**Background**

Pilots who fly long first-person-view routes over open country need an aircraft that carries a large battery. They buy it as a kit or ready built, fly it themselves, and pay for every crash repair. The product is a 7-inch long-range quadcopter with its motors, electronics and loose radio receiver. We expect to sell 1,500 a year at a middle price.

**Goals**

- Carry 800 g, battery included.
- Lift five times its all-up weight in bursts of 10 s, and twice its weight without a break.
- Weigh no more than 550 g without battery, camera and video transmitter.
- Let the owner change a broken arm in the field with hand tools and no soldering.
- Stop all motors when the radio link is lost.

**Constraints**

- With propellers fitted, but battery and camera off, it must go into a case 440 x 400 mm and 50 mm deep.
- Power comes from the owner's 4 to 6 cell lithium pack, at most 25.2 V, through an XT60 plug. Packs measure up to 110 x 45 mm in plan.
- It takes the owner's camera, up to 22 mm wide and held by M2 side screws.
- It takes a video transmitter on either standard pattern: 20 mm square with M2 or 30.5 mm square with M3.
- Common spares must fit: motors with four M3 threads on a 19 mm circle, and control boards on a 30.5 mm square with M3.
- The 2.4 GHz receiver, with two aerials, comes loose so that the owner can pair it or swap it.
- It flies in dry weather and lands on grass and dusty ground.

---

**What 800 g asks of four rotors**

At the mass limit the aircraft weighs 550 + 800 = 1,350 g, or 13.2 N. Five times that is 66 N, so each rotor must give about 17 N in a burst. Twice the weight is 6.6 N a rotor, held without a break. I design the structure for 25 N at each motor.

The propeller size is given, so I choose blades and speed. Three blades of about 3.5 inches mean pitch should give 22 N for 0.27 N m at 21,500 rpm, an estimate still to be tested. Torque follows thrust: 17 N needs 17 x 0.27 / 22 = 0.21 N m, and 6.6 N needs 0.08 N m.

A geared motor could be smaller, but it adds teeth that wear and break in a crash. I drive each propeller directly from an outrunner. Wound for 1,300 rpm/V it gives 60 / (2π x 1,300) = 7.35 mN m an ampere. That is 0.15 N m at 20 A rated and 0.31 N m at 42 A peak, enough for both cases.

**A lane between the discs**

The swept discs are 177 mm across. A square layout with 5 mm between all neighbours would have the shortest arms, but leaves no room for a long deck at blade height. The deck and battery would have to go above the blades, where the pack sits higher and covers part of the discs.

I stretch the layout sideways instead: 219 mm across and 182 mm from front to rear, a 285 mm diagonal. The discs keep 5 mm front to rear and leave a 42 mm lane down the middle. The top plate runs in that lane, 3.3 mm from the discs at its closest, beside the front posts. The corners of a 110 x 45 mm pack stay 5.8 mm from the blades. The swept outline is 396 x 359 mm.

**Arms that come out**

A one-piece frame with four arms would be light and have no joints, but one broken arm would scrap it. I use four separate arms, held between a long bottom plate and a short clamp plate. All four are the same piece, with two turned over.

The clamp plate and bottom plate have their mid-planes 7 mm apart. Two motors on one side make 2 x 25 x 110 = 5,500 N mm about the centre line, which the plates carry as a couple of about 780 N.

Stiffness settles the arm material. A plain 11 x 5 mm aluminium arm, free for 109 mm, rises 25 x 109³ / (3 x 71,000 x 115) = 1.3 mm. With slots in the arm, the motor leans about 1.2 degrees, which moves the hubs inwards and leaves some 4.3 mm between discs. Phenolic laminate is a tenth as stiff: at 12 degrees each hub, 26 mm above the arm, would move 5.4 mm inwards, and the discs would meet.

Carbon laminate is about as stiff as aluminium and some 45 percent lighter, but the sheet costs several times as much. The mass limit allows metal, so the arms are 7075-T6 and the clamp plate 6061-T6, both anodised. Three slots in each shank and a window at the root save mass. Beside a slot, 6 mm of width remains: 25 x 70 / 25 = 70 MPa, or some 140 MPa at the slot's ends, against about 160 MPa in fatigue and 500 MPa at yield.

The top, bottom and camera plates are stressed less (the bottom plate by about 780 / (2 x 70) = 6 MPa) and are phenolic laminate, which is light, insulates and lets radio through. At full thrust the payload presses on the top plate with 0.8 x 100 / 1.32 = 61 N. Spread over the 94 mm between the middle posts, that would make a plain beam 2 mm thick sag 5 x 61 x 94³ / (384 x 7,100 x 20) = 4.6 mm, onto the stack screws 2 mm below it. The top plate is therefore 3 mm thick, for some 8 g more. It sags 1.4 mm, and 61 x 94 / 8 = 720 N mm gives about 16 MPa, against some 100 MPa in bending.

At 1,500 aircraft a year, the frame's flat pieces are routed from sheet, with no dedicated tooling. The 6,000 propellers and 120,000 stator sheets repay a mould for each hand and a progressive die. Round pieces are turned.

**Holding a bell that spins at 21,500 rpm**

The stator is 28 mm across and 7 mm tall, with twelve teeth inside fourteen magnets and a 0.25 mm air gap. I stack 20 sheets of 0.35 mm. Sheets of 0.2 mm would cut eddy loss to a third, but need 35 a motor. I accept the loss, because cruise runs far below full speed.

Two bought 6 x 12 x 4 mm bearings sit in a turned 7075 base. Thrust goes from hub to nut, shaft, retaining screw, washer and lower bearing, which bears on a shoulder in the base. The shaft slides through the bearings, so the bell comes off by hand once its screw is out. Torque passes straight from the bell cap into the hub through ten grooves under the clamped face.

The propellers are glass-filled nylon. It fills the 0.5 mm trailing edge. I estimate the root stress at 38 MPa against 110 MPa for damp material in a single pull; fatigue over many bursts is still to be tested.

**Boards and wires between the plates**

Above the clamp plate come the four-in-one speed controller and then the flight controller, both on silicone grommets. The stack screws end 26 mm above the bottom plate, so 28 mm standoffs leave 2 mm under the top plate.

Three 18 AWG leads lie side by side on each arm, 6.9 mm wide on an 11 mm shank, under one tie. Two 12 AWG battery leads run under the top plate and over the transmitter's place to the XT60 plug at the tail. A 1,000 µF capacitor sits across the battery pads. A header and foam pad behind the stack wait for the receiver.

**Building it and mending it**

The stack screws go up through the bottom plate and locate the arms and clamp plate. Their nuts lock the sandwich before the eight arm screws go in from below. Then come standoffs, finished motors, boards, camera plates, the top plate with its stops and pads and, last, propellers.

To change an arm, the owner cuts its tie, takes out four motor screws and two arm screws, and slackens one stack screw while a thin spanner holds its nut under the speed controller. The arm has an open slot there and slides out sideways. The motor stays on its leads.

**Check against the brief**

- Payload of 800 g: met for strength. The top plate's sag of 1.4 mm towards the stack screws, 2 mm below it, is to be tested.
- Five times the weight: on six cells 4 x 22 = 88 N against 66 N by estimate, to be tested. On five cells not shown: 1,300 x 18.5 = 24,050 rpm is without load, so the loaded speed has to be worked out. On four cells missed: 17 N needs about 18,900 rpm, and the motors reach only 1,300 x 14.8 = 19,200 rpm without any load. A question to the buyer: is the full burst needed on four cells? It would take a faster winding and 4 x 0.21 x 1,980 / 14.8 = 112 A, well above the plug's 60 A. The model has neither that winding nor a plug for that current, and the buyer's answer holds up its release.
- Twice the weight without a break: the motors have the torque. The speed controller needs the propellers' wash for cooling and cannot bear its rated current in still air, so its temperature in flight is to be tested.
- Mass: I budgeted 430 g, but with metal arms and clamp plate the pieces come to about 495 g and the leads to some 25 g, so my estimate is 520 g. That is within 550 g, to be weighed.
- Case: met, at 396 x 359 x 43 mm in 440 x 400 x 50 mm.
- Arm change: it needs hand tools and no soldering, but reaching the locked stack nut with the boards in place is to be tested.
- Stop on lost link: not shown. The firmware that must end all four throttle signals isn't in the model; it has to be set up and tested.
- Supply and plug: met in steady flight. The pack's 25.2 V stays below the capacitor's 35 V. The plug bears 60 A steadily. Twice the weight takes most current on four cells: 4 x 0.08 N m x 1,235 rad/s / 14.8 V = 27 A, plus losses. Five times the weight on six cells takes 4 x 0.21 N m x 1,980 rad/s / 22.2 V = 75 A, and on five 90 A, plus losses, so the plug's heating in a 10 s burst is to be tested. There is no fuse, since one could cut the drives in flight; the plug is the only isolator.
- Battery size: met. Shifted 10 mm towards nose or tail for balance, the widest pack would be only 2.5 mm from the blades. A blade that cuts a lithium pack can set it alight, so two nylon stops at each end, 8 mm high and 110 mm apart, hold it in the middle of the top plate; the rotors make up for any lost balance. Sideways only the pads' grip and a strap, which isn't in the model yet, hold it, and a slip of 6 mm would reach the blades, so that grip is to be tested. The pack covers four screw heads 1.65 mm high, so it lies on two silicone pads 3 mm thick. At full thrust the plate gives about 0.7 mm under the pads, which leaves 3 - 1.65 - 0.7 = 0.65 mm over the heads; how far strap and load squeeze the pads is to be worked out.
- Camera: met. The plates are 22.5 mm apart, with 2.2 mm slots for the M2 screws. Front posts in line with the rear ones would leave only 19 mm between them, so each stands (22.5 - 19) / 2 = 1.75 mm further out. That leaves the top plate's ears 3.3 mm from the discs, or 2.9 mm when the motors lean at full thrust.
- Transmitter, motor and board patterns: met, with holes on 20 mm (M2) or 30.5 mm (M3), 19 mm and 30.5 mm.
- Loose receiver: met. It lies beside the aircraft with both aerials, and the owner solders it to the header.
- Grass and dust: the bearings have shields but the boards are bare; to be tested.
- Price: not costed.

One more weak spot is the arm's first bending mode, near 90 Hz. That is 5,400 rpm, which the rotors pass on the way to a loaded hover at about 8,000 rpm. Balanced propellers matter, and vibration has to be tested.

design.py (build123d, millimetres) builds the pieces and their assembly, and ends with product, the parts list, where each made piece names the folder of its shop programs. Its other words: bodies: what moves as one, the first standing still; joins: how the copies of a body hold; joints: a tree, each at 0 in the pose drawn; cables: drawn only; order: each copy with the way it comes from, and how far; show: about six seconds of the product at work; beside: lies by the product; carries: the load of its use; yearly: how many are made in a year; spec: the ratings, loads, sizes and flows of such a product; drives: what moves each axis; tools: tool points with their payload; balances: it walks, flies, swims or balances. Part 1 of 2:

FILE: design.py
"""A 7-inch long-range quadcopter with its loose receiver. The nose points to -y."""

import math

from build123d import *


# ---------------------------------------------------------------- layout
DIAGONAL = 285
MOTOR_Y = 91
REACH = DIAGONAL / 2
ARM_ANGLE = math.degrees(math.asin(MOTOR_Y / REACH))
MOTOR_X = REACH * math.cos(math.radians(ARM_ANGLE))
# name: side (left is +), end (tail is +), hand (anticlockwise from above is +), first blade's angle
ROTORS = {"front left": (1, -1, -1, -23), "rear left": (1, 1, 1, -25), "rear right": (-1, 1, -1, -48), "front right": (-1, -1, 1, -22)}
SPOKE_TURNS = (63, 23, 14, 6)  # the first spoke of each bell
CORNERS = [(side, end) for side, end, _, _ in ROTORS.values()]

# ---------------------------------------------------------------- frame
ARM_ALLOY, CLAMP_ALLOY, LAMINATE = "aluminium 7075-T6", "aluminium 6061-T6", "phenolic laminate"
PLATE_T, TOP_T, ARM_T, CAMERA_T = 2, 3, 5, 1.5
M3_CLEAR, M2_CLEAR = 3.2, 2.2
BUTTON_D, BUTTON_H = 5.7, 1.65  # ISO 7380 M3
STANDOFF_L, STANDOFF_D, STANDOFF_END_D, STANDOFF_END_L = 28, 5, 6, 3.5
STANDOFF_TAP, STANDOFF_DRILL = 8, 10
Z_BOTTOM = BUTTON_H
Z_ARM = Z_BOTTOM + PLATE_T
Z_MOTOR = Z_ARM + ARM_T
Z_DECK = Z_MOTOR + PLATE_T
Z_TOP = Z_ARM + STANDOFF_L

STACK = 30.5 / 2  # the standard 30.5 mm M3 stack pattern
END_POST, MID_POST = (12.5, 101), (STACK, 47)
NOSE_POST_X = 14.25  # the front posts stand wider, so that a 22 mm camera passes between them
OUTER_SCREW = (6.5, 32)
INNER_SCREW = (8, 6.5)
EAR_R = 4
PRESS_NUT_HOLE, ARM_SCREW_L = 4.2, 10  # the screws end inside their nuts, clear of the speed controller

SHANK = 11 / 2
NOTCH_X = 24  # where the front and rear arm of one side meet
ROOT_Y, ROOT_GAP = 36.5, 0.1
ROOT_SLOT = 3.4  # an arm slides out sideways past its slackened stack screw
CLAMP_REACH = 33.5  # along each arm
CLAMP_END = 38.5  # a nut hole's width of plate beyond the outer press nuts
SIDE_FLARE, END_FLARE = (29, 32), (54, 66)  # corner along the arm, radius
MOTOR_PCD, MOTOR_RELIEF = 19, 8  # the standard 19 mm M3 motor face
# the pad, from the motor axis: along, across, corner radius
MOTOR_PAD = [(-16, SHANK, 14), (-8, 10.5, 4), (0, 9.8, 12), (8, 11, 3)]
GUARD_TIP = 18
ARM_SLOT, ARM_SLOT_PITCH, ARM_SLOTS, ARM_SLOTS_AT = (18, 5), 21, 3, 100
ROOT_WINDOW = [(15.5, 12.5, 2), (21, 17, 2), (31, 15, 2), (31, 3, 2), (26, 4, 2)]

CAMERA_X = 12
CAMERA_FRONT, CAMERA_HEEL, CAMERA_BACK, CAMERA_KNEE = -97.5, -79, -62.5, 23
CAMERA_WINDOW = [(-86.5, 23.5, 1), (-84, 2.5, 1), (-67, 23.5, 1)]
CAMERA_SLOT = (-92, 14, 6.5)  # for the M2 side screws of a camera up to 22 mm wide: y, height, length
TOP_TABS, TOP_TAB_L = (-92, -67), 5
FOOT_TAB, FOOT_TAB_L = -88, 9
TAB_PLAY, TAB_SHORT, TAB_RELIEF = 0.1, 0.1, 1.2

# Half outlines from nose to tail: x, y, corner radius
TOP_EDGE = [(0, -95.5, 0), (6, -95.5, 6), (10.75, -105, 3.2), (18.25, -105, EAR_R), (18.25, -98, 3), (15.2, -96, 3), (15.2, -86, 2), (14, -84, 2),
            (14, -75, 2), (15.2, -73, 2), (15.2, -55, 2), (19.2, -51.5, 3), (19.2, -33, 4), (21.8, -29, 2), (19.2, -25, 4), (19.2, 25, 4),
            (21.8, 29, 2), (19.2, 33, 4), (19.2, 51.5, 3), (16.5, 54.5, 2), (16.5, 105, EAR_R), (10, 105, 4), (4.5, 95.5, 5), (0, 95.5, 0)]
BOTTOM_NOSE = [(0, -104, 0), (7.5, -104, 3), (9.5, -105.3, 3), (18.25, -105.3, EAR_R), (18.25, -81, 1.5), (14.5, -79.5, 1.5), (14.5, -56, 3), (19, -51.5, 3)]
BOTTOM_TAIL = [(19, 58, 3), (14, 63.5, 4), (14, 75.5, 4), (18.5, 81, 4), (18.5, 91.5, 5), (15.8, 97, 4), (17, 105, EAR_R), (9.5, 105, 3), (6.5, 99.5, 4), (0, 99.5, 0)]
WAIST = 19

# The top plate's pattern: a path, its width, and the eyes on its points
ZIGZAGS = [([(-7.5, -33), (9, -22), (-9, 0), (9, 22), (-7.5, 33)], 2.2, 5.5),
           ([(3.5, 41), (-9.5, 54), (0, 66)], 2.8, 4), ([(0, 54), (9.5, 66), (-6.5, 79)], 2.8, 4)]
CHEVRON, CHEVRON_W = [(3.5, -89.5), (8.5, -83), (3.5, -76)], 3.2
STRAP_SLOTS, STRAP_SLOT_W = [(-9, -15, 14), (8.5, 0, 19), (-9, 15, 14)], 2.5  # x, y, length
HATCH = (-49, 24, 12.5, 5.5)  # y, length, width, corner radius
NOSE_HOLE, AERIAL_HOLE = (-67, 3.2), (89.5, 7)  # y, diameter; the second takes an SMA socket
TIE_SLOT = (6.7, 89, 4.5, 1.8)  # x, y, length, width
PACK_L, STOP_D, STOP_H, STOP_XS = 110, 6, 8, (11, 13)  # the stops keep the longest pack off the blades; x at nose and tail
PACK_PAD, PACK_PAD_Y = (34, 12, 3), 30  # they lift the pack off the middle posts' screw heads
BOTTOM_WINDOW = [(0, -56, 1.5), (10, -42, 1.5), (-10, -42, 1.5)]
BOTTOM_SLOT = (6.5, -66, 18, 4)  # x, y, length, width
VIDEO_Y, VIDEO_PATTERNS = 72, ((20, M2_CLEAR), (2 * STACK, M3_CLEAR))  # the standard 20 mm M2 and 30.5 mm M3 video transmitter patterns
VENT_D = 7

# ---------------------------------------------------------------- motor 2807, 12 slots, 14 poles; heights from its mounting face
BASE_T, BASE_HUB_D, LOBE_D = 3, 16, 5.8
BEARING_BORE, BEARING_OD, BEARING_W = 6, 12, 4  # MR126ZZ
INNER_RING_D, OUTER_RING_ID, BALL_D, BALL_PITCH, BALL_PLAY = 7.7, 7.9, 1.6, 8.8, 0.04
SEAT_D, SHOULDER_D = BEARING_OD - 0.01, 10.8
LOW_BEARING, TUBE_TOP = 0.6, 13.4
STATOR_Z, STATOR_OD, STATOR_BORE, STATOR_STOP_D = 6, 28, 14.4, 15.6
STATOR_FLAT = STATOR_BORE / 2 - 0.35  # from the axis; it clocks the stator and takes its torque
GLUE = 0.04  # play in a bonded seat
SHEET_T, SHEETS = 0.35, 20
STATOR_H = SHEET_T * SHEETS
TEETH, TOOTH_W, YOKE_D, SHOE_T, SLOT_MOUTH = 12, 2.2, 17.2, 0.9, 2
LOCKS, LOCK_R, LOCK_D, LOCK_H = 4, 8.5, 0.8, 0.15  # half-sheared pegs that lock the sheets into a stack
COAT, COAT_FROM = 0.2, STATOR_STOP_D / 2 + 0.1  # the green epoxy between steel and wire
COIL_FROM, COIL_ROW, COIL_BUILDS = 8.9, 1.2, (1.05, 1.35, 1.7)
LINK_Z, LINK_R = 4.5, (8.3, 11)  # the ring of links between the coils, 1.5 above the motor screws
POLES, MAGNET_T, MAGNET_ARC, AIR_GAP = 14, 1.1, 18, 0.25  # they leave the ring 1.3 mm of steel to carry their flux
BELL_D, RING_Z, RING_TOP, RING_CHAMFER, RING_LEAD = 33.3, 5.2, 14.6, 0.4, 0.3
RING_ID = STATOR_OD + 2 * (AIR_GAP + MAGNET_T) + GLUE
MAGNET_TOP = STATOR_Z + STATOR_H
SPIGOT_ID, LIP_H, LIP_W = 29, 0.6, 1.8
CAP_D, CAP_HUB_D, CAP_UNDER, PROP_SEAT = 32.2, 12, 16.6, 21
CAP_TOP = [(CAP_D / 2, 15.2), (15.5, 16), (14.6, 16.6), (6.8, 18.3), (CAP_HUB_D / 2, 19.1)]  # radius, height
CAP_INSIDE = [(7.5, CAP_UNDER), (13.9, 15.4), (SPIGOT_ID / 2, RING_TOP)]
WINDOWS, WINDOW_R, SPOKE_W, WINDOW_CORNER = 5, (7, 14.4), 4.4, 1.8
SPOKE_SLOT_R, SPOKE_SLOT = 10, (5, 1.8)  # a slot in each spoke: radius of its middle; length, width
GRIP_GROOVES, GRIP_W, GRIP_DEPTH, GRIP_FROM = 10, 1, 0.3, 4.3
SHAFT_TOP, PROP_BORE, SHAFT_HOLLOW, HOLLOW_DEPTH = 34.5, 5, 2.5, 11
JOURNAL_D = BEARING_BORE - 0.01  # a sliding fit: the bell goes in and comes off by hand
COLLAR_D, CAP_BORE, CAP_PRESS = 7.5, 6, 0.031  # H7/u6: the cap holds the shaft while the lock nut is run on or off
THREAD_FROM, SHAFT_TAP, SHAFT_DRILL = 26, 7, 8.5
WASHER_T, END_FLOAT = 0.5, 0.1  # the screw tightens on the shaft, never on the balls
SHAFT_FOOT = LOW_BEARING - END_FLOAT

# ---------------------------------------------------------------- propeller 7 x 3.5, three blades
PROPELLER_PLASTIC = "PA6-GF30"  # 110 MPa when damp
BLADES, HUB_D, HUB_H, HUB_BARREL, HUB_EDGE, ROOT_BLEND = 3, 13.6, 7, 0.4, 0.3, 1.2
HUB_BORE, BORE_DRAFT = PROP_BORE + 0.1, 0.6
POCKET_R, POCKET_ARC, POCKET_DEPTH, POCKET_W, POCKET_DRAFT, POCKET_BLEND = 4.5, 40, 5, 1.4, 1.5, 0.45  # between the blade roots
CAMBER, NOSE_LAND = 0.035, 0.2  # the mould parts on the land
FOIL = [(0, 0, 0), (0, 0, 1.05), (0.3, 1.7, 1.55), (0.65, 1.4, 0.6), (1, 0, 0)]  # control points of a face: share of chord, of camber, of thickness
# The blade rises just so far that its pull of 390 N at full speed offsets most of the bending from thrust: 38 MPa in the root blend
# radius, leading edge ahead of the blade's axis and its height, trailing edge and its height, thickness, thickness at the trailing edge
BLADE = [(3, 4.1, 4.2, -3.9, 2.5, 4.5, 1.7), (6, 4.6, 4.5, -4.4, 2.1, 4.2, 1.4), (10, 5.6, 5, -5.3, 1.6, 3.7, 1), (16, 7.1, 5.9, -6.7, 1, 3, 0.6),
         (24, 8.5, 6.7, -8, 0.8, 2.4, 0.5), (34, 9.2, 7.1, -8.5, 1.1, 1.9, 0.5), (45, 9.1, 7, -7.7, 1.8, 1.6, 0.5), (56, 8.4, 6.7, -6.4, 2.6, 1.4, 0.5),
         (66, 7.1, 6.3, -5.4, 3.3, 1.2, 0.5), (74, 5.4, 5.9, -5, 3.8, 1.1, 0.5), (81, 3.3, 5.5, -4.9, 4.1, 1.05, 0.5), (86, 1.2, 5.2, -4.7, 4.2, 1.05, 0.5),
         (88.4, -0.6, 5, -4.2, 4.3, 1.05, 0.5)]
NUT_AF, NUT_FLANGE_D, NUT_H = 8, 11.8, 6.3

# ---------------------------------------------------------------- boards and leads
BOARD_T, BOARD_HOLE, BOARD_R = 1.6, 4, 4
NUT_T, SPACER_H, SPACER_D = 2.4, 2, 5
GROMMET_D, GROMMET_THIN, GROMMET_THICK = 5.6, 1.2, 3
Z_ESC = Z_DECK + WASHER_T + NUT_T + GROMMET_THIN
Z_SPACER = Z_ESC + BOARD_T + GROMMET_THICK
Z_FC = Z_SPACER + SPACER_H + GROMMET_THICK
ESC_W, ESC_L, ESC_WING_W, ESC_WING_L = 39, 41, 44, 30.4
ESC_TAB_W, ESC_TAB_END = 24, 32.5
PHASE_X, PHASE_YS, PHASE_PAD, PHASE_HOLE = 20.4, (12.8, 8.1, 3.4), (2.4, 3.4), 1.6
BATTERY_PAD, BATTERY_HOLE, BATTERY_PAD_D = (4.5, 26.5), 3.3, 5.6
BATTERY_SLOT = (6, 1.6)  # between plus and minus, so that no solder bridges them
CAP_LEG, CAP_LEG_D, CAP_LEG_HOLE = (2.5, 30.7), 0.6, 0.9
CAN_D, CAN_L, CAN_RISE = 10, 20, 1  # its axis lies so far above the board
BEAD_SIZE = (7.6, 2.8, 2.4)
FC_W = 37
USB_Y, USB_SIZE = 6.5, (7.3, 8.9, 3.2)  # USB-C: depth, width, height
SOCKET_SIZE, PLUG_SIZE, PLUG_IN, PLUG_GRIP = (10, 4.2, 2.9), (8.4, 5, 2.1), 3, 0.04  # JST SH, 8 ways
ESC_MOUTH, FC_MOUTH = -19.6, -17.9
RADIO_PADS, RADIO_PAD_Y = (-9.5, -7.5, -5.5, -3.5), 17  # ground, 5 V, signal, telemetry
SEAT_AT, SEAT_PAD = (1.8, 46), 12  # the receiver's place, between the stack and the video transmitter
HEADER_PITCH, HEADER_H, HEADER_L, HEADER_PIN = 1.27, 2, 4, 3
PHASE_D, BATTERY_D, SIGNAL_D = 2.3, 4.5, 0.7  # 18, 12 and 30 AWG silicone wire
TIE_AT, TIE_W, TIE_T, TIE_HEAD = 60, 3, 1, (5.5, 5, 5)
SLEEVE_FROM, SLEEVE_T = 114, 0.4
TAIL_R, TAIL_D = 10.2, 1  # where the winding's three tails come down
SPLICE_R, SPLICE_L, SPLICE_T = 15.5, 8, 0.2  # each tail is soldered to its lead inside a sleeve of its own
SPLICE_D = PHASE_D + 2 * SPLICE_T
SLEEVE_L, LEAD_Z = REACH - SPLICE_R + SPLICE_L / 2 - SLEEVE_FROM, SLEEVE_T + SPLICE_D / 2
XT60_AT, XT60_TURN, XT60_SIZE, XT60_PITCH = (3, 107.5, 20.5), 9, (15.6, 16, 8), 7.2  # the standard XT60 male plug
XT60_CUP, XT60_CUP_D = 4, 4.2
XT60_GRIP, XT60_GRIP_AT = (10.5, 5.5, 0.4), (-1.2, 4)  # the sunk panel on each broad face
CUP_SLEEVE_L, CUP_SLEEVE_T, SHRINK_GRIP = 6, 0.3, 0.04

RECEIVER_SIZE, RECEIVER_AT, RECEIVER_TURN = (20, 14, 0.8), (150, -183), 40
AERIAL_SOCKET, AERIAL_TURNS = (-6, 4.6), (-12, 2)
UFL_D, UFL_H, UFL_GRIP = 2, 1.25, 0.02  # the standard U.FL snap-on socket
AERIAL_Z, AERIAL_NECK, AERIAL_SLEEVE, AERIAL_BARE = 1.6, 4.5, 24, 31
RECEIVER_HOLES_X, RECEIVER_HOLE = 7.6, 0.7  # for the 0.4 mm square pins of a standard 1.27 mm header

ON_FLOOR = (Align.CENTER, Align.CENTER, Align.MIN)
HANGING = (Align.CENTER, Align.CENTER, Align.MAX)


# ---------------------------------------------------------------- sketch helpers
def outline(corners):
    """A face from corners (x, y, radius)."""
    with BuildSketch(mode=Mode.PRIVATE) as sketch:
        with BuildLine():
            FilletPolyline([c[:2] for c in corners], radius=[c[2] for c in corners], close=True)
        make_face()
    face = sketch.sketch.face()
    return face if face.normal_at().Z > 0 else -face


def both_sides(half):
    """The corners of an outline that is symmetric about x = 0."""
    right = [c for c in half if c[0] > 0]
    return right + [(-x, y, r) for x, y, r in reversed(right)]


def four(point):
    return [(side * point[0], end * point[1]) for side, end in CORNERS]


def from_arm(along, across):
    """A point of the rear left arm, seen from the frame."""
    a = math.radians(ARM_ANGLE)
    return along * math.cos(a) - across * math.sin(a), along * math.sin(a) + across * math.cos(a)


def to_arm(x, y):
    a = math.radians(ARM_ANGLE)
    return x * math.cos(a) + y * math.sin(a), y * math.cos(a) - x * math.sin(a)


def channel(path, width, eye=0):
    """A routed slot along a path, with round eyes on its points."""
    with BuildSketch(mode=Mode.PRIVATE) as sketch:
        for a, b in zip(path, path[1:]):
            SlotCenterPoint(((a[0] + b[0]) / 2, (a[1] + b[1]) / 2), b, width)
        if eye:
            with Locations(path):
                Circle(eye / 2)
    return sketch.sketch


def lathe_section(points):
    """A half section (radius, height), to be revolved about z."""
    with BuildSketch(Plane.XZ, mode=Mode.PRIVATE) as sketch:
        Polygon(*points, align=None)
    return sketch.sketch


def tab_slot(tab):
    """For a camera plate's tab, along y. Its ends are flat, and the cutter's radius goes into reliefs at the sides."""
    length, width = tab + TAB_PLAY, CAMERA_T + TAB_PLAY
    with BuildSketch(mode=Mode.PRIVATE) as sketch:
        Rectangle(width, length)
        with GridLocations(0, length - TAB_RELIEF, 1, 2):
            SlotCenterToCenter(width, TAB_RELIEF)
    return sketch.sketch


def clamp_flank():
    """The edge that bottom and clamp plate share with the arm roots, from front arm to rear arm."""
    bend, end = from_arm(26, -8.2), from_arm(CLAMP_REACH, -6.7)
    return [(end[0], -end[1], 0.5), (bend[0], -bend[1], 18), (NOTCH_X - 0.5, 0, 8), (*bend, 18), (*end, 0.5)]


def clamp_edge_y(x):
    """Where the edge that crosses an arm passes x."""
    a = math.radians(ARM_ANGLE)
    return (CLAMP_REACH - x * math.cos(a)) / math.sin(a)


POSTS = [(side * NOSE_POST_X if end < 0 else x, y) for (side, end), (x, y) in zip(CORNERS, four(END_POST))] + four(MID_POST)
PACK_STOPS = [(side * STOP_XS[end > 0], end * (PACK_L + STOP_D) / 2) for side, end in CORNERS]
STACK_HOLES = four((STACK, STACK))
ARM_SCREWS = four(OUTER_SCREW) + four(INNER_SCREW)


# ---------------------------------------------------------------- frame pieces
def make_top_plate():
    with BuildPart() as plate:
        with BuildSketch():
            add(outline(both_sides(TOP_EDGE)))
            for path, width, eye in ZIGZAGS:
                add(channel(path, width, eye), mode=Mode.SUBTRACT)
            for side in (1, -1):
                add(channel([(side * x, y) for x, y in CHEVRON], CHEVRON_W), mode=Mode.SUBTRACT)
                with Locations((side * TIE_SLOT[0], TIE_SLOT[1])):
                    SlotOverall(*TIE_SLOT[2:], rotation=90, mode=Mode.SUBTRACT)
                with Locations([(side * CAMERA_X, y) for y in TOP_TABS]):
                    add(tab_slot(TOP_TAB_L), mode=Mode.SUBTRACT)
            for x, y, length in STRAP_SLOTS:
                with Locations((x, y)):
                    SlotOverall(length, STRAP_SLOT_W, rotation=90, mode=Mode.SUBTRACT)
            with Locations((0, HATCH[0])):
                RectangleRounded(*HATCH[1:], rotation=90, mode=Mode.SUBTRACT)
        extrude(amount=TOP_T)
        with Locations(POSTS + PACK_STOPS):
            Hole(M3_CLEAR / 2)
        for y, d in (NOSE_HOLE, AERIAL_HOLE):
            with Locations((0, y)):
                Hole(d / 2)
    return plate.part


def make_bottom_plate():
    shoulder = clamp_edge_y(WAIST)
    edge = BOTTOM_NOSE + [(WAIST, -shoulder, 2)] + clamp_flank() + [(WAIST, shoulder, 2)] + BOTTOM_TAIL
    with BuildPart() as plate:
        with BuildSketch():
            add(outline(both_sides(edge)))
            add(outline(BOTTOM_WINDOW), mode=Mode.SUBTRACT)
            for side in (1, -1):
                with Locations((side * BOTTOM_SLOT[0], BOTTOM_SLOT[1])):
                    SlotOverall(*BOTTOM_SLOT[2:], rotation=90, mode=Mode.SUBTRACT)
                with Locations((side * CAMERA_X, FOOT_TAB)):
                    add(tab_slot(FOOT_TAB_L), mode=Mode.SUBTRACT)
        extrude(amount=PLATE_T)
        with Locations(POSTS + STACK_HOLES + ARM_SCREWS):
            Hole(M3_CLEAR / 2)
        for pitch, d in VIDEO_PATTERNS:
            with Locations((0, VIDEO_Y)), GridLocations(pitch, pitch, 2, 2):
                Hole(d / 2)
    return plate.part


def make_clamp_plate():
    x = 13.5
    edge = [(x, -CLAMP_END, 2), (x + 2, -clamp_edge_y(x + 2), 2)] + clamp_flank() + [(x + 2, clamp_edge_y(x + 2), 2), (x, CLAMP_END, 2)]
    with BuildPart() as plate:
        with BuildSketch():
            add(outline(both_sides(edge)))
        extrude(amount=PLATE_T)
        with Locations(STACK_HOLES):
            Hole(M3_CLEAR / 2)
        with Locations(ARM_SCREWS):
            Hole(PRESS_NUT_HOLE / 2)
        Hole(VENT_D / 2)
    return plate.part


def make_arm():
    """Along +x from the middle of the aircraft. Two of the four are turned over."""
    root = [(*to_arm(17.5, ROOT_Y), 1), (*to_arm(ROOT_GAP, ROOT_Y), 1), (*to_arm(ROOT_GAP, 5), 1),
            (*to_arm(5, ROOT_GAP), 1), (*to_arm(NOTCH_X, ROOT_GAP), 0.5)]  # the four roots nearly meet
    pad = [(REACH + along, across, r) for along, across, r in MOTOR_PAD]
    edge = root + [(SIDE_FLARE[0], -SHANK, SIDE_FLARE[1])] + [(x, -y, r) for x, y, r in pad]
    edge += [(REACH + GUARD_TIP, 0, 1.5)] + pad[::-1] + [(END_FLARE[0], SHANK, END_FLARE[1])]
    with BuildPart() as arm:
        with BuildSketch():
            add(outline(edge))
            add(channel([to_arm(STACK, STACK), to_arm(-ROOT_SLOT, STACK)], ROOT_SLOT), mode=Mode.SUBTRACT)
            add(outline(ROOT_WINDOW), mode=Mode.SUBTRACT)
            with Locations((ARM_SLOTS_AT, 0)), GridLocations(ARM_SLOT_PITCH, 0, ARM_SLOTS, 1):
                SlotOverall(*ARM_SLOT, mode=Mode.SUBTRACT)
        extrude(amount=ARM_T)
        with Locations([to_arm(*p) for p in (OUTER_SCREW, INNER_SCREW)]):
            Hole(M3_CLEAR / 2)
        with Locations((REACH, 0)):
            Hole(MOTOR_RELIEF / 2)
            with PolarLocations(MOTOR_PCD / 2, 4, start_angle=45):
                Hole(M3_CLEAR / 2)
    return arm.part


def make_camera_plate():
    """Flat: x runs from nose to tail, y up from the bottom plate."""
    tabs = [(y, STANDOFF_L, TOP_TAB_L) for y in TOP_TABS] + [(FOOT_TAB, 0, FOOT_TAB_L)]
    with BuildPart() as plate:
        with BuildSketch():
            add(outline([(CAMERA_FRONT, 0, 0.5), (CAMERA_HEEL, 0, 1.5), (CAMERA_BACK, CAMERA_KNEE, 5),
                         (CAMERA_BACK, STANDOFF_L, 0.5), (CAMERA_FRONT, STANDOFF_L, 0.5)]))
            for x, y, length in tabs:
                with Locations((x, y)):
                    Rectangle(length, 2 * (PLATE_T - TAB_SHORT))
                    with GridLocations(length + TAB_RELIEF, 0, 2, 1):
                        Circle(TAB_RELIEF / 2, mode=Mode.SUBTRACT)
            add(outline(CAMERA_WINDOW), mode=Mode.SUBTRACT)
            with Locations(CAMERA_SLOT[:2]):
                SlotOverall(CAMERA_SLOT[2], M2_CLEAR, mode=Mode.SUBTRACT)
        extrude(amount=CAMERA_T)
    return plate.part


def drilled(d, depth, z=0, way=1):
    """The half section of a drilled hole that enters at height z."""
    return lathe_section([(0, z), (d / 2, z), (d / 2, z + way * depth), (0, z + way * (depth + 0.3 * d))])


def make_standoff():
    big, small, step = STANDOFF_END_D / 2, STANDOFF_D / 2, (STANDOFF_END_D - STANDOFF_D) / 2
    lower = [(0, 0), (big - 0.2, 0), (big, 0.2), (big, STANDOFF_END_L), (small, STANDOFF_END_L + 2 * step)]
    with BuildPart() as post:
        revolve(lathe_section(lower + [(r, STANDOFF_L - z) for r, z in reversed(lower)]), Axis.Z)
        for z, way in ((0, 1), (STANDOFF_L, -1)):
            revolve(drilled(2.5, STANDOFF_DRILL, z, way), Axis.Z, mode=Mode.SUBTRACT)
            with Locations((0, 0, z)):
                Cylinder(3 / 2, 2 * STANDOFF_TAP, mode=Mode.SUBTRACT)
    return post.part


# ---------------------------------------------------------------- motor pieces
def make_motor_base():
    tube, seat, neck, lead = (STATOR_BORE - GLUE) / 2, SEAT_D / 2, SHOULDER_D / 2, 0.3
    with BuildPart() as base:
        with BuildSketch() as foot:
            Circle(BASE_HUB_D / 2)
            for turn in (45, 135):
                SlotCenterToCenter(MOTOR_PCD, LOBE_D, rotation=turn)
            fillet([v for v in foot.vertices() if math.hypot(v.X, v.Y) < BASE_HUB_D / 2 + 0.1], 2.2)
        extrude(amount=BASE_T)
        revolve(lathe_section([(0, BASE_T), (STATOR_STOP_D / 2, BASE_T), (STATOR_STOP_D / 2, STATOR_Z), (tube, STATOR_Z),
                               (tube, TUBE_TOP - lead), (tube - lead, TUBE_TOP), (0, TUBE_TOP)]), Axis.Z)
        revolve(lathe_section([(0, 0), (seat + lead, 0), (seat, lead), (seat, LOW_BEARING + BEARING_W), (neck, LOW_BEARING + BEARING_W),
                               (neck, TUBE_TOP - BEARING_W), (seat, TUBE_TOP - BEARING_W), (seat, TUBE_TOP - lead), (seat + lead, TUBE_TOP),
                               (0, TUBE_TOP)]), Axis.Z, mode=Mode.SUBTRACT)
        with Locations((STATOR_FLAT - GLUE / 2, 0, STATOR_Z)):
            Box(STATOR_BORE, STATOR_BORE, TUBE_TOP, align=(Align.MIN, Align.CENTER, Align.MIN), mode=Mode.SUBTRACT)
        with PolarLocations(MOTOR_PCD / 2, 4, start_angle=45):
            Cylinder(3 / 2, BASE_T, align=ON_FLOOR, mode=Mode.SUBTRACT)
    return base.part


def stator_star():
    """Yoke, teeth and shoes, without the bore."""
    with BuildSketch(mode=Mode.PRIVATE) as star:
        Circle(STATOR_OD / 2)
        Circle(STATOR_OD / 2 - SHOE_T, mode=Mode.SUBTRACT)
        with PolarLocations(STATOR_OD / 2, TEETH, start_angle=180 / TEETH):
            Rectangle(4 * SHOE_T, SLOT_MOUTH, mode=Mode.SUBTRACT)
        with PolarLocations(0, TEETH):
            Rectangle(STATOR_OD / 2 - SHOE_T / 2, TOOTH_W, align=(Align.MIN, Align.CENTER))
        Circle(YOKE_D / 2)
    return star.sketch


def make_lamination():
    with BuildPart() as sheet:
        with BuildSketch():
            add(stator_star())
            Circle(STATOR_BORE / 2, mode=Mode.SUBTRACT)
            with Locations((STATOR_FLAT, 0)):
                Rectangle(STATOR_BORE / 2 - STATOR_FLAT, STATOR_BORE / 2, align=(Align.MIN, Align.CENTER))
        extrude(amount=SHEET_T)
        with PolarLocations(LOCK_R, LOCKS):
            Cylinder(LOCK_D / 2, SHEET_T + LOCK_H, align=ON_FLOOR)
            Cylinder(LOCK_D / 2, LOCK_H, align=ON_FLOOR, mode=Mode.SUBTRACT)
    return sheet.part


def make_stator_coat():
    """Fused onto the slots and both ends of the stack; bore and pole faces stay bare."""
    with BuildPart() as coat:
        with BuildSketch(Plane.XY.offset(STATOR_Z - COAT)):
            add(stator_star())
            offset(amount=COAT, kind=Kind.INTERSECTION)
            Circle(STATOR_OD / 2, mode=Mode.INTERSECT)
            Circle(COAT_FROM, mode=Mode.SUBTRACT)
        extrude(amount=STATOR_H + 2 * COAT)
        with BuildSketch(Plane.XY.offset(STATOR_Z)):
            add(stator_star())
        extrude(amount=STATOR_H, mode=Mode.SUBTRACT)
        with Locations((0, 0, MAGNET_TOP)), PolarLocations(LOCK_R, LOCKS):
            Cylinder(LOCK_D / 2, LOCK_H, align=ON_FLOOR, mode=Mode.SUBTRACT)
    return coat.part


def make_winding():
    """Twelve coils in delta on the coated teeth, the ring of their links, and the three tails that take the leads."""
    middle, width, height = STATOR_Z + STATOR_H / 2, TOOTH_W + 2 * COAT, STATOR_H + 2 * COAT
    with BuildPart(mode=Mode.PRIVATE) as coil:
        for row, build in enumerate(COIL_BUILDS):
            start = COIL_FROM + row * COIL_ROW
            for at, length, less in ((start, COIL_ROW, 0.3), (start + 0.25, COIL_ROW - 0.5, 0)):
                with BuildSketch(Plane.YZ.offset(at)), Locations((0, middle)):
                    RectangleRounded(width + 2 * (build - less), height + 2 * (build - less), build - less + 0.7)
                    Rectangle(width, height, mode=Mode.SUBTRACT)
                extrude(amount=length)
    with BuildPart(mode=Mode.PRIVATE) as tail:
        with BuildLine(Plane.XZ) as run:
            FilletPolyline((-SPLICE_R, LEAD_Z), (-TAIL_R, LEAD_Z), (-TAIL_R, LINK_Z + TAIL_D / 2), radius=TAIL_D)
        with BuildSketch(Plane.YZ.offset(-SPLICE_R)), Locations((0, LEAD_Z)):
            Circle(TAIL_D / 2)
        sweep(path=run.wire())
    with BuildPart() as winding:
        with BuildSketch(Plane.XY.offset(LINK_Z)):
            Circle(LINK_R[1])
            Circle(LINK_R[0], mode=Mode.SUBTRACT)
        extrude(amount=STATOR_Z - COAT - LINK_Z)
        with PolarLocations(0, TEETH):
            add(coil.part)
        with GridLocations(0, SPLICE_D, 1, 3):
            add(tail.part)
    return winding.part


def make_bell_cap():
    spigot, lead = (RING_ID - GLUE) / 2, 0.3
    section = [(CAP_BORE / 2, CAP_UNDER + lead), (CAP_BORE / 2 + lead, CAP_UNDER), *CAP_INSIDE, (SPIGOT_ID / 2, MAGNET_TOP - LIP_H),
               (spigot - lead, MAGNET_TOP - LIP_H), (spigot, MAGNET_TOP - LIP_H + lead), (spigot, RING_TOP), (CAP_D / 2, RING_TOP), *CAP_TOP,
               (CAP_HUB_D / 2, PROP_SEAT), (CAP_BORE / 2, PROP_SEAT)]
    with BuildPart() as cap:
        revolve(lathe_section(section), Axis.Z)
        extrude(cap_windows(), amount=PROP_SEAT, mode=Mode.SUBTRACT)
        with BuildSketch(), PolarLocations(SPOKE_SLOT_R, WINDOWS):
            SlotOverall(*SPOKE_SLOT)
        extrude(amount=PROP_SEAT, mode=Mode.SUBTRACT)
        # lips that space the magnets
        with BuildSketch():
            Circle(BELL_D / 2)
            with PolarLocations(0, POLES, start_angle=180 / POLES):
                Rectangle(BELL_D, LIP_W, align=(Align.MIN, Align.CENTER), mode=Mode.SUBTRACT)
        extrude(amount=MAGNET_TOP, mode=Mode.SUBTRACT)
        # grooves that bite into the propeller's hub
        with Locations((0, 0, PROP_SEAT)), PolarLocations(CAP_HUB_D / 2, GRIP_GROOVES):
            with Locations((0, 0, -GRIP_DEPTH)):
                add(grip_groove(), mode=Mode.SUBTRACT)
    return cap.part


def cap_windows():
    with BuildSketch(mode=Mode.PRIVATE) as windows:
        Circle(WINDOW_R[1])
        Circle(WINDOW_R[0], mode=Mode.SUBTRACT)
        with PolarLocations(0, WINDOWS):
            Rectangle(BELL_D, SPOKE_W, align=(Align.MIN, Align.CENTER), mode=Mode.SUBTRACT)
        fillet(windows.vertices(), WINDOW_CORNER)
    return windows.sketch


def grip_groove():
    with BuildPart(mode=Mode.PRIVATE) as groove:
        with BuildSketch():
            SlotCenterToCenter(CAP_HUB_D - 2 * GRIP_FROM, GRIP_W)
        extrude(amount=2 * GRIP_DEPTH)
    return groove.part


def make_flux_ring():
    inner, outer = RING_ID / 2, BELL_D / 2
    with BuildPart() as ring:
        revolve(lathe_section([(inner, RING_Z), (outer, RING_Z), (outer, RING_TOP - RING_CHAMFER), (outer - RING_CHAMFER, RING_TOP),
                               (inner + RING_LEAD / 2, RING_TOP), (inner, RING_TOP - RING_LEAD)]), Axis.Z)
    return ring.part


def make_magnet():
    inner = STATOR_OD / 2 + AIR_GAP
    with BuildPart() as magnet:
        section = lathe_section([(inner, STATOR_Z), (inner + MAGNET_T, STATOR_Z), (inner + MAGNET_T, MAGNET_TOP), (inner, MAGNET_TOP)])
        revolve(section.rotate(Axis.Z, -MAGNET_ARC / 2), Axis.Z, MAGNET_ARC)
    return magnet.part


SHAFT_PROFILE = [(JOURNAL_D / 2 - 0.3, SHAFT_FOOT), (JOURNAL_D / 2, SHAFT_FOOT + 0.3), (JOURNAL_D / 2, TUBE_TOP), (COLLAR_D / 2, TUBE_TOP),
                 (COLLAR_D / 2, CAP_UNDER), ((CAP_BORE + CAP_PRESS) / 2, CAP_UNDER), ((CAP_BORE + CAP_PRESS) / 2, PROP_SEAT - 0.9),
                 (PROP_BORE / 2, PROP_SEAT - 0.2), (PROP_BORE / 2, SHAFT_TOP - 0.5), (PROP_BORE / 2 - 0.5, SHAFT_TOP)]


def make_shaft():
    with BuildPart() as shaft:
        revolve(lathe_section([(0, SHAFT_FOOT), *SHAFT_PROFILE, (0, SHAFT_TOP)]), Axis.Z)
        revolve(drilled(SHAFT_HOLLOW, HOLLOW_DEPTH, SHAFT_TOP, -1), Axis.Z, mode=Mode.SUBTRACT)
        revolve(drilled(2.5, SHAFT_DRILL, SHAFT_FOOT), Axis.Z, mode=Mode.SUBTRACT)
        with Locations((0, 0, SHAFT_FOOT)):
            Cylinder(3 / 2, SHAFT_TAP, align=ON_FLOOR, mode=Mode.SUBTRACT)
    return shaft.part


def sleeve(outside, bore, height):
    with BuildPart() as ring:
        Cylinder(outside / 2, height, align=ON_FLOOR)
        Hole(bore / 2)
    return ring.part


def make_bearing_outer():
    """With its row of balls, which locates the inner ring."""
    with BuildPart() as ring:
        add(sleeve(BEARING_OD, OUTER_RING_ID, BEARING_W))
        with Locations((0, 0, BEARING_W / 2)):
            Torus(BALL_PITCH / 2, BALL_D / 2)
    return ring.part


def make_bearing_inner():
    with BuildPart() as ring:
        add(sleeve(INNER_RING_D, BEARING_BORE, BEARING_W))
        with Locations((0, 0, BEARING_W / 2)):
            Torus(BALL_PITCH / 2, BALL_D / 2 + BALL_PLAY, mode=Mode.SUBTRACT)
    return ring.part


def make_washer():
    return sleeve(7, M3_CLEAR, WASHER_T)


# ---------------------------------------------------------------- propellers
def blade_curve(station, face, hand):
    """Control points of a blade section's upper (1) or lower (-1) face, or of its mean line (0), from the leading edge."""
    r, lead, z_lead, trail, z_trail, thick, tail = station
    land = lambda share: NOSE_LAND + (tail - NOSE_LAND) * share
    return [Vector(r, hand * (lead + (trail - lead) * share),
                   z_lead + (z_trail - z_lead) * share + arch * CAMBER * (lead - trail) + face * (land(share) + belly * (thick - land(0.3))) / 2)
            for share, arch, belly in (FOIL if face else FOIL[1:])]


def blade_section(station, hand):
    upper, lower = blade_curve(station, 1, hand), blade_curve(station, -1, hand)[::-1]
    return Face(Wire([Edge.make_bezier(*upper), Edge.make_line(upper[-1], lower[0]), Edge.make_bezier(*lower), Edge.make_line(lower[-1], upper[0])]))


def propeller(hand):
    hub, bore = HUB_D / 2, HUB_BORE / 2
    with BuildPart(mode=Mode.PRIVATE) as blade:
        loft([blade_section(station, hand) for station in BLADE])
    with BuildPart(mode=Mode.PRIVATE) as pocket:
        half, taper = POCKET_W / 2, POCKET_DEPTH * math.tan(math.radians(POCKET_DRAFT))
        section = lathe_section([(POCKET_R - half, HUB_H), (POCKET_R - half + taper, HUB_H - POCKET_DEPTH),
                                 (POCKET_R + half - taper, HUB_H - POCKET_DEPTH), (POCKET_R + half, HUB_H)])
        revolve(section.rotate(Axis.Z, (360 / BLADES - POCKET_ARC) / 2), Axis.Z, POCKET_ARC)
        fillet([e for e in pocket.edges() if e.center().Z < HUB_H - 0.1], POCKET_BLEND)
    with BuildPart() as prop:
        # a barrel tall enough for the root blends, then faced to the hub's height with bevelled rims
        low, high = -ROOT_BLEND, HUB_H + ROOT_BLEND
        with BuildSketch(Plane.XZ.rotated((0, 0, 180))):
            with BuildLine():
                barrel = ThreePointArc((hub - HUB_BARREL, low), (hub, HUB_H / 2), (hub - HUB_BARREL, high))
                Polyline(barrel @ 1, (0, high), (0, low), barrel @ 0)
            make_face()
        revolve(axis=Axis.Z)
        with PolarLocations(0, BLADES):
            add(blade.part)
        fillet([e for e in prop.edges().filter_by(GeomType.BSPLINE) if abs(math.hypot((e @ 0.5).X, (e @ 0.5).Y) - hub) < HUB_BARREL], ROOT_BLEND)
        seat, rim = hub - HUB_BARREL - HUB_EDGE, hub + ROOT_BLEND
        for z, out in ((0, -1), (HUB_H, 1)):
            revolve(lathe_section([(0, z), (seat, z), (rim, z - out * 2 * HUB_EDGE), (rim, z + out * HUB_H), (0, z + out * HUB_H)]), Axis.Z, mode=Mode.SUBTRACT)
        with PolarLocations(0, BLADES):
            add(pocket.part, mode=Mode.SUBTRACT)
        Cone(bore, bore + HUB_H * math.tan(math.radians(BORE_DRAFT)), HUB_H, align=ON_FLOOR, mode=Mode.SUBTRACT)
    return prop.part


def make_propeller_cw():
    return propeller(-1)


def make_propeller_ccw():
    return propeller(1)


def make_propeller_nut():
    with BuildPart() as nut:
        with BuildSketch():
            RegularPolygon(NUT_AF / 2, 6, major_radius=False)
        extrude(amount=4.5)
        revolve(lathe_section([(0, 0), (6, 0), (6, 3.4), (NUT_AF / 2 - 0.1, 4.5), (0, 4.5)]), Axis.Z, mode=Mode.INTERSECT)
        revolve(lathe_section([(0, 0), (NUT_FLANGE_D / 2, 0), (NUT_FLANGE_D / 2, 0.8), (3.8, 1.8), (3.8, NUT_H - 0.6), (3.2, NUT_H), (0, NUT_H)]), Axis.Z)
        Hole(PROP_BORE / 2)
    return nut.part


# ---------------------------------------------------------------- boards
PHASE_PADS = [(side * PHASE_X, end * y) for side, end in CORNERS for y in PHASE_YS]
RECEIVER_HOLES = [(RECEIVER_HOLES_X, (k - 1.5) * HEADER_PITCH) for k in range(4)]


def make_speed_controller():
    edge = [(ESC_W / 2, -ESC_L / 2, BOARD_R), (ESC_W / 2, -ESC_WING_L / 2, 0.6), (ESC_WING_W / 2, -ESC_WING_L / 2, 1),
            (ESC_WING_W / 2, ESC_WING_L / 2, 1), (ESC_W / 2, ESC_WING_L / 2, 0.6), (ESC_W / 2, ESC_L / 2, BOARD_R),
            (ESC_TAB_W / 2, ESC_L / 2, 1), (ESC_TAB_W / 2, ESC_TAB_END, 1.5)]
    with BuildPart() as board:
        with BuildSketch():
            add(outline(both_sides(edge)))
            with Locations((0, BATTERY_PAD[1])):
                SlotOverall(*BATTERY_SLOT, rotation=90, mode=Mode.SUBTRACT)
        extrude(amount=BOARD_T)
        with Locations(STACK_HOLES):
            Hole(BOARD_HOLE / 2)
        with Locations(PHASE_PADS):
            Hole(PHASE_HOLE / 2)
        for (x, y), d in ((BATTERY_PAD, BATTERY_HOLE), (CAP_LEG, CAP_LEG_HOLE)):
            with Locations((x, y), (-x, y)):
                Hole(d / 2)
    return board.part


def make_flight_controller():
    with BuildPart() as board:
        with BuildSketch():
            RectangleRounded(FC_W, FC_W, BOARD_R - 1)
        extrude(amount=BOARD_T)
        with Locations(STACK_HOLES):
            Hole(BOARD_HOLE / 2)
    return board.part


def make_receiver():
    with BuildPart() as board:
        Box(*RECEIVER_SIZE, align=ON_FLOOR)
        with Locations(RECEIVER_HOLES):
            Hole(RECEIVER_HOLE / 2)
    return board.part


# ---------------------------------------------------------------- bought parts
def screw(length, head, socket):
    with BuildPart() as part:
        revolve(lathe_section([(0, -length), (1.15, -length), (1.5, 0.35 - length), (1.5, 0), *head, (0, head[-1][1])]), Axis.Z)
        with BuildSketch(Plane.XY.offset(head[-1][1])):
            RegularPolygon(socket / 2, 6, major_radius=False)
        extrude(amount=-socket * 0.55, mode=Mode.SUBTRACT)
    return part.part


def make_button_screw(length):
    return screw(length, [(BUTTON_D / 2, 0), (BUTTON_D / 2, 0.25), (2.6, 0.66), (2, 1.25), (1.25, BUTTON_H)], 2)


def make_motor_screw():
    return screw(8, [(2.75, 0), (2.75, 2.7), (2.5, 3)], 2.5)


def make_nut():
    with BuildPart() as nut:
        with BuildSketch():
            RegularPolygon(5.5 / 2, 6, major_radius=False)
        extrude(amount=NUT_T)
        revolve(lathe_section([(1.5, 0), (2.7, 0), (3.3, 0.4), (3.3, NUT_T - 0.4), (2.7, NUT_T), (1.5, NUT_T)]), Axis.Z, mode=Mode.INTERSECT)
    return nut.part


def make_press_nut():
    with BuildPart() as nut:
        Cylinder(6.3 / 2, 1.5, align=ON_FLOOR)
        Cylinder(PRESS_NUT_HOLE / 2, 0.9, align=HANGING)
        Hole(3 / 2)
    return nut.part


def make_spacer():
    return sleeve(SPACER_D, M3_CLEAR, SPACER_H)


def make_pack_stop():
    return sleeve(STOP_D, 3, STOP_H)


def make_pack_pad():
    with BuildPart() as pad:
        Box(*PACK_PAD, align=ON_FLOOR)
    return pad.part


def make_grommet():
    """The board lies from z = 0 up; the thick flange is above it."""
    flange, waist = GROMMET_D / 2, BOARD_HOLE / 2
    with BuildPart() as grommet:
        revolve(lathe_section([(1.5, -GROMMET_THIN), (flange - 0.4, -GROMMET_THIN), (flange, 0.4 - GROMMET_THIN), (flange, 0), (waist, 0), (waist, BOARD_T),
                               (flange, BOARD_T), (flange, BOARD_T + GROMMET_THICK), (1.5, BOARD_T + GROMMET_THICK)]), Axis.Z)
    return grommet.part


def make_cable_tie():
    """Round the arm and its three leads; x along the arm, z = 0 on the arm's top."""
    wide = SHANK + 2
    loop = [(-SHANK, -ARM_T), (wide, -ARM_T), (wide, 0), (1.5 * PHASE_D + 1.5, PHASE_D), (-1.5 * PHASE_D, PHASE_D), (-SHANK, 0)]
    with BuildPart() as tie:
        with BuildSketch(Plane.YZ):
            Polygon(*loop, align=None)
            offset(amount=TIE_T)
            Polygon(*loop, align=None, mode=Mode.SUBTRACT)
        extrude(amount=TIE_W / 2, both=True)
        with BuildPart() as head:
            with Locations((0, -SHANK - TIE_HEAD[1] / 2 - 0.4, -1.8)):
                Box(*TIE_HEAD)
            fillet(head.edges(), 1)
    return tie.part


def make_lead_sleeve():
    with BuildPart() as tube:
        with BuildSketch(Plane.YZ):
            SlotOverall(3 * SPLICE_D + 2 * SLEEVE_T, SPLICE_D + 2 * SLEEVE_T)
            SlotOverall(3 * SPLICE_D, SPLICE_D, mode=Mode.SUBTRACT)
        extrude(amount=SLEEVE_L)
    return tube.part


def make_splice_sleeve():
    """Shrunk over a winding's tail (below z = 0), the soldered splice and the end of the lead."""
    tail, lead, half = (TAIL_D - SHRINK_GRIP) / 2, PHASE_D / 2, SPLICE_L / 2
    inside = [(tail, -half), (tail, -half / 2), (lead, -half / 4), (lead, half)]
    with BuildPart() as tube:
        revolve(lathe_section(inside + [(r + SPLICE_T, z) for r, z in reversed(inside)]), Axis.Z)
    return tube.part


def make_solder_joint():
    with BuildPart() as joint:
        Box(*PHASE_PAD, 1.7, align=ON_FLOOR)
        fillet(joint.edges().filter_by_position(Axis.Z, 0.5, 2), 1.1)
    return joint.part


def make_battery_joint():
    """The solder that fills a battery lead's hole and covers its pad."""
    with BuildPart() as joint:
        Cylinder(BATTERY_PAD_D / 2, 1.7, align=ON_FLOOR)
        fillet(joint.edges().group_by(Axis.Z)[-1], 1.5)
        Cylinder(BATTERY_HOLE / 2 - 0.02, BOARD_T, align=HANGING)
    return joint.part


def make_capacitor():
    """From the top edge of the speed controller's tab: its can lies along +y, and its legs bend straight down into the board."""
    reach = CAP_LEG[1] - ESC_TAB_END
    with BuildPart() as can:
        with BuildSketch(Plane.XZ), Locations((0, CAN_RISE)):
            Circle(CAN_D / 2)
        extrude(amount=-CAN_L)
        fillet(can.edges().filter_by(GeomType.CIRCLE), 0.8)
        for x in (CAP_LEG[0], -CAP_LEG[0]):
            with BuildLine() as leg:
                FilletPolyline((x, 0, CAN_RISE), (x, reach, CAN_RISE), (x, reach, -BOARD_T), radius=0.8)
            with BuildSketch(Plane.XZ), Locations((x, CAN_RISE)):
                Circle(CAP_LEG_D / 2)
            sweep(path=leg.wire())
    return can.part


def make_capacitor_bead():
    """Bonds the can to the board and buries its legs."""
    with BuildPart() as bead:
        Box(*BEAD_SIZE, align=(Align.CENTER, Align.MAX, Align.MIN))
        fillet([e for e in bead.edges() if e.center().Y < -0.1 and e.center().Z > 0.1], 1)
        add(make_capacitor(), mode=Mode.SUBTRACT)
    return bead.part


def make_xt60_housing():
    """From its back face along +y; the bevelled side is minus."""
    w, length, h = XT60_SIZE
    shape = [(-w / 2, -h / 2, 0.6), (w / 2 - 2.6, -h / 2, 0.6), (w / 2, -1.4, 0.6), (w / 2, 1.4, 0.6), (w / 2 - 2.6, h / 2, 0.6), (-w / 2, h / 2, 0.6)]
    with BuildPart() as housing:
        with BuildSketch(Plane.XZ):
            add(outline(shape))
            with GridLocations(XT60_PITCH, 0, 2, 1):
                Circle(3.5 / 2, mode=Mode.SUBTRACT)
        extrude(amount=-length)
        with BuildSketch(Plane.XZ.offset(-length)):
            add(outline([(x * 0.9, z * 0.8, r) for x, z, r in shape]))
        extrude(amount=8, mode=Mode.SUBTRACT)
        for face in (1, -1):
            with BuildSketch(Plane.XY.offset(face * h / 2)), Locations(XT60_GRIP_AT):
                RectangleRounded(*XT60_GRIP[:2], 0.6)
            extrude(amount=-face * XT60_GRIP[2], mode=Mode.SUBTRACT)
    return housing.part

def make_xt60_pin():
    with BuildPart() as pin:
        revolve(lathe_section([(0, -XT60_CUP), (XT60_CUP_D / 2, -XT60_CUP), (XT60_CUP_D / 2, 0), (1.75, 0), (1.75, 14), (1.2, 15), (0, 15)]), Axis.Z)
    return pin.part


def make_cup_sleeve():
    """Shrunk over a solder cup of the battery plug and the end of its lead."""
    cup, lead = (XT60_CUP_D - SHRINK_GRIP) / 2, BATTERY_D / 2
    inside = [(cup, 0), (cup, -XT60_CUP + 0.5), (lead, -XT60_CUP), (lead, -CUP_SLEEVE_L)]
    with BuildPart() as tube:
        revolve(lathe_section(inside + [(r + CUP_SLEEVE_T, z) for r, z in reversed(inside)]), Axis.Z)
    return tube.part


def make_harness_socket():
    """Stands on its board with the mouth at y = 0, facing -y."""
    with BuildPart() as socket:
        Box(*SOCKET_SIZE, align=(Align.CENTER, Align.MIN, Align.MIN))
        with Locations((0, 0, SOCKET_SIZE[2] / 2)):
            Box(PLUG_SIZE[0] - PLUG_GRIP, 2 * PLUG_IN, PLUG_SIZE[2], mode=Mode.SUBTRACT)
    return socket.part


def make_harness_plug():
    with BuildPart() as plug:
        with Locations((0, PLUG_IN, SOCKET_SIZE[2] / 2)):
            Box(*PLUG_SIZE, align=(Align.CENTER, Align.MAX, Align.CENTER))
    return plug.part


def make_usb_socket():
    """Stands on its board with the mouth at x = 0, facing +x."""
    depth, w, h = USB_SIZE
    with BuildPart() as socket:
        with BuildSketch(Plane.YZ), Locations((0, h / 2)):
            RectangleRounded(w, h, 1.3)
        extrude(amount=-depth)
        with BuildSketch(Plane.YZ), Locations((0, h / 2)):
            RectangleRounded(8.34, 2.56, 1.1)
            Rectangle(6.7, 0.7, mode=Mode.SUBTRACT)
        extrude(amount=-6.2, mode=Mode.SUBTRACT)
    return socket.part


def make_receiver_header():
    """The lead enters at y = 0. Four upright pins fit the receiver's holes: it lies on them and on its pad, and is soldered."""
    with BuildPart() as header:
        Box(4 * HEADER_PITCH, HEADER_L, HEADER_H, align=(Align.CENTER, Align.MIN, Align.MIN))
        with Locations((0, HEADER_PIN, HEADER_H)), GridLocations(HEADER_PITCH, 0, 4, 1):
            Box(0.4, 0.4, HEADER_H, align=ON_FLOOR)
    return header.part


def make_receiver_pad():
    with BuildPart() as pad:
        Box(SEAT_PAD, SEAT_PAD, HEADER_H, align=ON_FLOOR)
    return pad.part


def make_aerial_socket():
    with BuildPart() as socket:
        Box(2.6, 2.6, 0.35, align=ON_FLOOR)
        Cylinder(UFL_D / 2, UFL_H, align=ON_FLOOR)
    return socket.part


def make_aerial_plug():
    with BuildPart() as plug:
        with Locations((0, 0, 0.4)):
            Cylinder(1.6, 2, align=ON_FLOOR)
        with Locations((0, 0, AERIAL_Z)):
            Box(AERIAL_NECK, 1.8, 1.6, align=(Align.MAX, Align.CENTER, Align.CENTER))
        Cylinder((UFL_D - UFL_GRIP) / 2, UFL_H, align=ON_FLOOR, mode=Mode.SUBTRACT)
    return plug.part


def aerial_rod(start, length, d):
    with BuildPart() as rod:
        with BuildSketch(Plane.YZ.offset(-start)), Locations((0, AERIAL_Z)):
            Circle(d / 2)
        extrude(amount=-length)
    return rod.part


def make_aerial_lead():
    return aerial_rod(AERIAL_NECK, AERIAL_SLEEVE, 1.4)


def make_aerial_tip():
    return aerial_rod(AERIAL_NECK + AERIAL_SLEEVE, AERIAL_BARE, 0.6)


# ---------------------------------------------------------------- places
def heading(side, end):
    return math.degrees(math.atan2(end * MOTOR_Y, side * MOTOR_X))


def arm_place(side, end):
    over = side * end < 0
    return Pos(0, 0, Z_MOTOR if over else Z_ARM) * Rot(0, 0, heading(side, end)) * Rot(180 * over, 0, 0)


def on_arm(side, end, along, z=0):
    return Rot(0, 0, heading(side, end)) * Pos(along, 0, Z_MOTOR + z)


UPSIDE_DOWN = Rot(180, 0, 0)
STATORS = [on_arm(side, end, REACH) for side, end in CORNERS]
BELLS = [Pos(side * MOTOR_X, end * MOTOR_Y, Z_MOTOR) * Rot(0, 0, turn) for (side, end), turn in zip(CORNERS, SPOKE_TURNS)]
HUBS = [Pos(side * MOTOR_X, end * MOTOR_Y, Z_MOTOR + PROP_SEAT) * Rot(0, 0, turn) for side, end, _, turn in ROTORS.values()]
BEARING_ZS = (LOW_BEARING, TUBE_TOP - BEARING_W)
XT60 = Pos(*XT60_AT) * Rot(0, 0, XT60_TURN)
XT60_POLES = [XT60 * Pos(side * XT60_PITCH / 2, 0, 0) * Rot(-90, 0, 0) for side in (-1, 1)]  # plus, minus
HARNESS = [Pos(0, ESC_MOUTH, Z_ESC + BOARD_T), Pos(0, FC_MOUTH, Z_FC) * Rot(0, 180, 0)]
TAB_EDGE = Pos(0, ESC_TAB_END, Z_ESC + BOARD_T)
HEADER = Pos(SEAT_AT[0] - RECEIVER_HOLES_X - HEADER_PIN, SEAT_AT[1], Z_ARM) * Rot(0, 0, -90)
RECEIVER = Pos(*RECEIVER_AT) * Rot(0, 0, RECEIVER_TURN)
AERIAL_SOCKETS = [RECEIVER * Pos(AERIAL_SOCKET[0], k * AERIAL_SOCKET[1], RECEIVER_SIZE[2]) for k in (1, -1)]
AERIALS = [place * Rot(0, 0, turn) for place, turn in zip(AERIAL_SOCKETS, AERIAL_TURNS)]


# ---------------------------------------------------------------- wiring
def cable(d, finish, points):
    return {"d": d, "finish": finish, "through": [["frame", [round(v, 2) for v in at], [round(v, 3) for v in Vector(way).normalized()]] for at, way in points]}


def phase_lead(side, end, k):
    """From its splice along the arm, round the inside of the stack post, to its pad. k = 0 lies nearest the post."""
    across, radius, inward = (k - 1) * PHASE_D, (3 + k) * PHASE_D, (*from_arm(-1, 0), 0)
    lying, bay, pad = Z_MOTOR + PHASE_D / 2, Z_ESC + BOARD_T + 2.6, Z_ESC + BOARD_T + PHASE_D / 2
    centre_x, enter_y, leave_y = STACK + 2.5, STACK + 2.75, STACK + 1.5
    points = [((*from_arm(REACH - SPLICE_R, (k - 1) * SPLICE_D), Z_MOTOR + LEAD_Z), inward),
              ((*from_arm(SLEEVE_FROM - 1, (k - 1) * SPLICE_D), Z_MOTOR + LEAD_Z), inward),
              ((*from_arm(95, across), lying), inward),
              ((*from_arm(TIE_AT + 12, across), lying), inward),
              ((*from_arm(TIE_AT, across + 0.7), lying), (*from_arm(-1, 0.12), 0)),
              ((*from_arm(44, 6 + across * 1.1), lying + 1.6), (*from_arm(-1, 0.5), 0.25)),
              ((centre_x - radius * 0.26, enter_y + radius * 0.97, bay - 2.2), (-0.97, -0.26, 0.25)),
              ((centre_x - radius, enter_y, bay), (0, -1, 0)),
              ((centre_x - radius, leave_y, bay), (0, -1, 0)),
              ((centre_x - radius / math.sqrt(2), leave_y - radius / math.sqrt(2), bay), (1, -1, 0))]
    if k == 0:
        points += [((PHASE_X, PHASE_YS[k] - 2, pad), (1, 0.5, -0.25))]
    else:
        points += [((PHASE_X - 0.5, PHASE_YS[k] - 0.3, pad), (1, 0.3 * (3 - 2 * k), -0.2))]
    return cable(PHASE_D, "black rubber", [((side * x, end * y, z), (side * u, end * v, w)) for (x, y, z), (u, v, w) in points])


def battery_lead(side, finish):
    """From its pad, over the capacitor and the video transmitter's bay, to the plug. The pair has half a twist, with plus (side 1) on top."""
    cup = (XT60 * Pos(-side * XT60_PITCH / 2, -XT60_CUP, 0)).position
    aft, x, z = (Rot(0, 0, XT60_TURN) * Pos(0, 1, 0)).position, side * BATTERY_PAD[0], Z_TOP - 4
    return cable(BATTERY_D, finish, [((x, BATTERY_PAD[1], Z_ESC + BOARD_T + 1), (-0.25 * side, 0.45, 1)), ((x * 0.55, 41, z), (0, 1, 0.1)),
                                     ((1.2 + x * 0.55, 58, z - 0.8 + side), (0.1 - 0.05 * side, 1, 0.08 * side - 0.1)),
                                     ((3.5, 76, z - 3.5 + 2.5 * side), (0.05 - 0.2 * side, 1, -0.12)), (tuple(cup), tuple(aft))])


def harness_wire(k):
    x, out = k - 3.5, PLUG_SIZE[1] - PLUG_IN
    low, high = Z_ESC + BOARD_T + SOCKET_SIZE[2] / 2, Z_FC - SOCKET_SIZE[2] / 2
    colours = ("red", "black", "yellow", "white", "white", "white", "white", "blue")
    return cable(SIGNAL_D, f"{colours[k]} rubber", [((x, ESC_MOUTH - out, low), (0, -1, 0)), ((x, ESC_MOUTH - out - (high - low) / 2, (low + high) / 2), (0, 0, 1)),
                                                    ((x, ESC_MOUTH - out, high), (0, 1, 0)), ((x, FC_MOUTH - out, high), (0, 1, 0))])


def receiver_wire(k):
    """From its pad on the flight controller, down beside the capacitor, into the header."""
    end = (HEADER * Pos((k - 1.5) * HEADER_PITCH, 0, HEADER_H / 2)).position
    x = -11.6 + k
    return cable(SIGNAL_D, f"{('black', 'red', 'white', 'yellow')[k]} rubber",
                 [((RADIO_PADS[k], RADIO_PAD_Y, Z_FC + BOARD_T + SIGNAL_D / 2), (0, 1, 0)), ((x, 29, 25), (-0.1, 1, -0.4)),
                  ((x, 39, 15), (0, 0.5, -1)), ((end.X - 2.8, end.Y - 1.5, end.Z + 3), (0, 0.6, -1)), (tuple(end), (1, 0, 0))])


# ---------------------------------------------------------------- lists for the product
def copies(piece, first, count=1):
    return [f"{piece}-{n}" for n in range(first, first + count)]


def of_motor(piece, n, each=1):
    """The copies of a piece that belong to motor n (1 to 4)."""
    return copies(piece, (n - 1) * each + 1, each)


def propeller_of(n):
    return f"Propeller {'CW' if n % 2 else 'CCW'}-{(n + 1) // 2}"
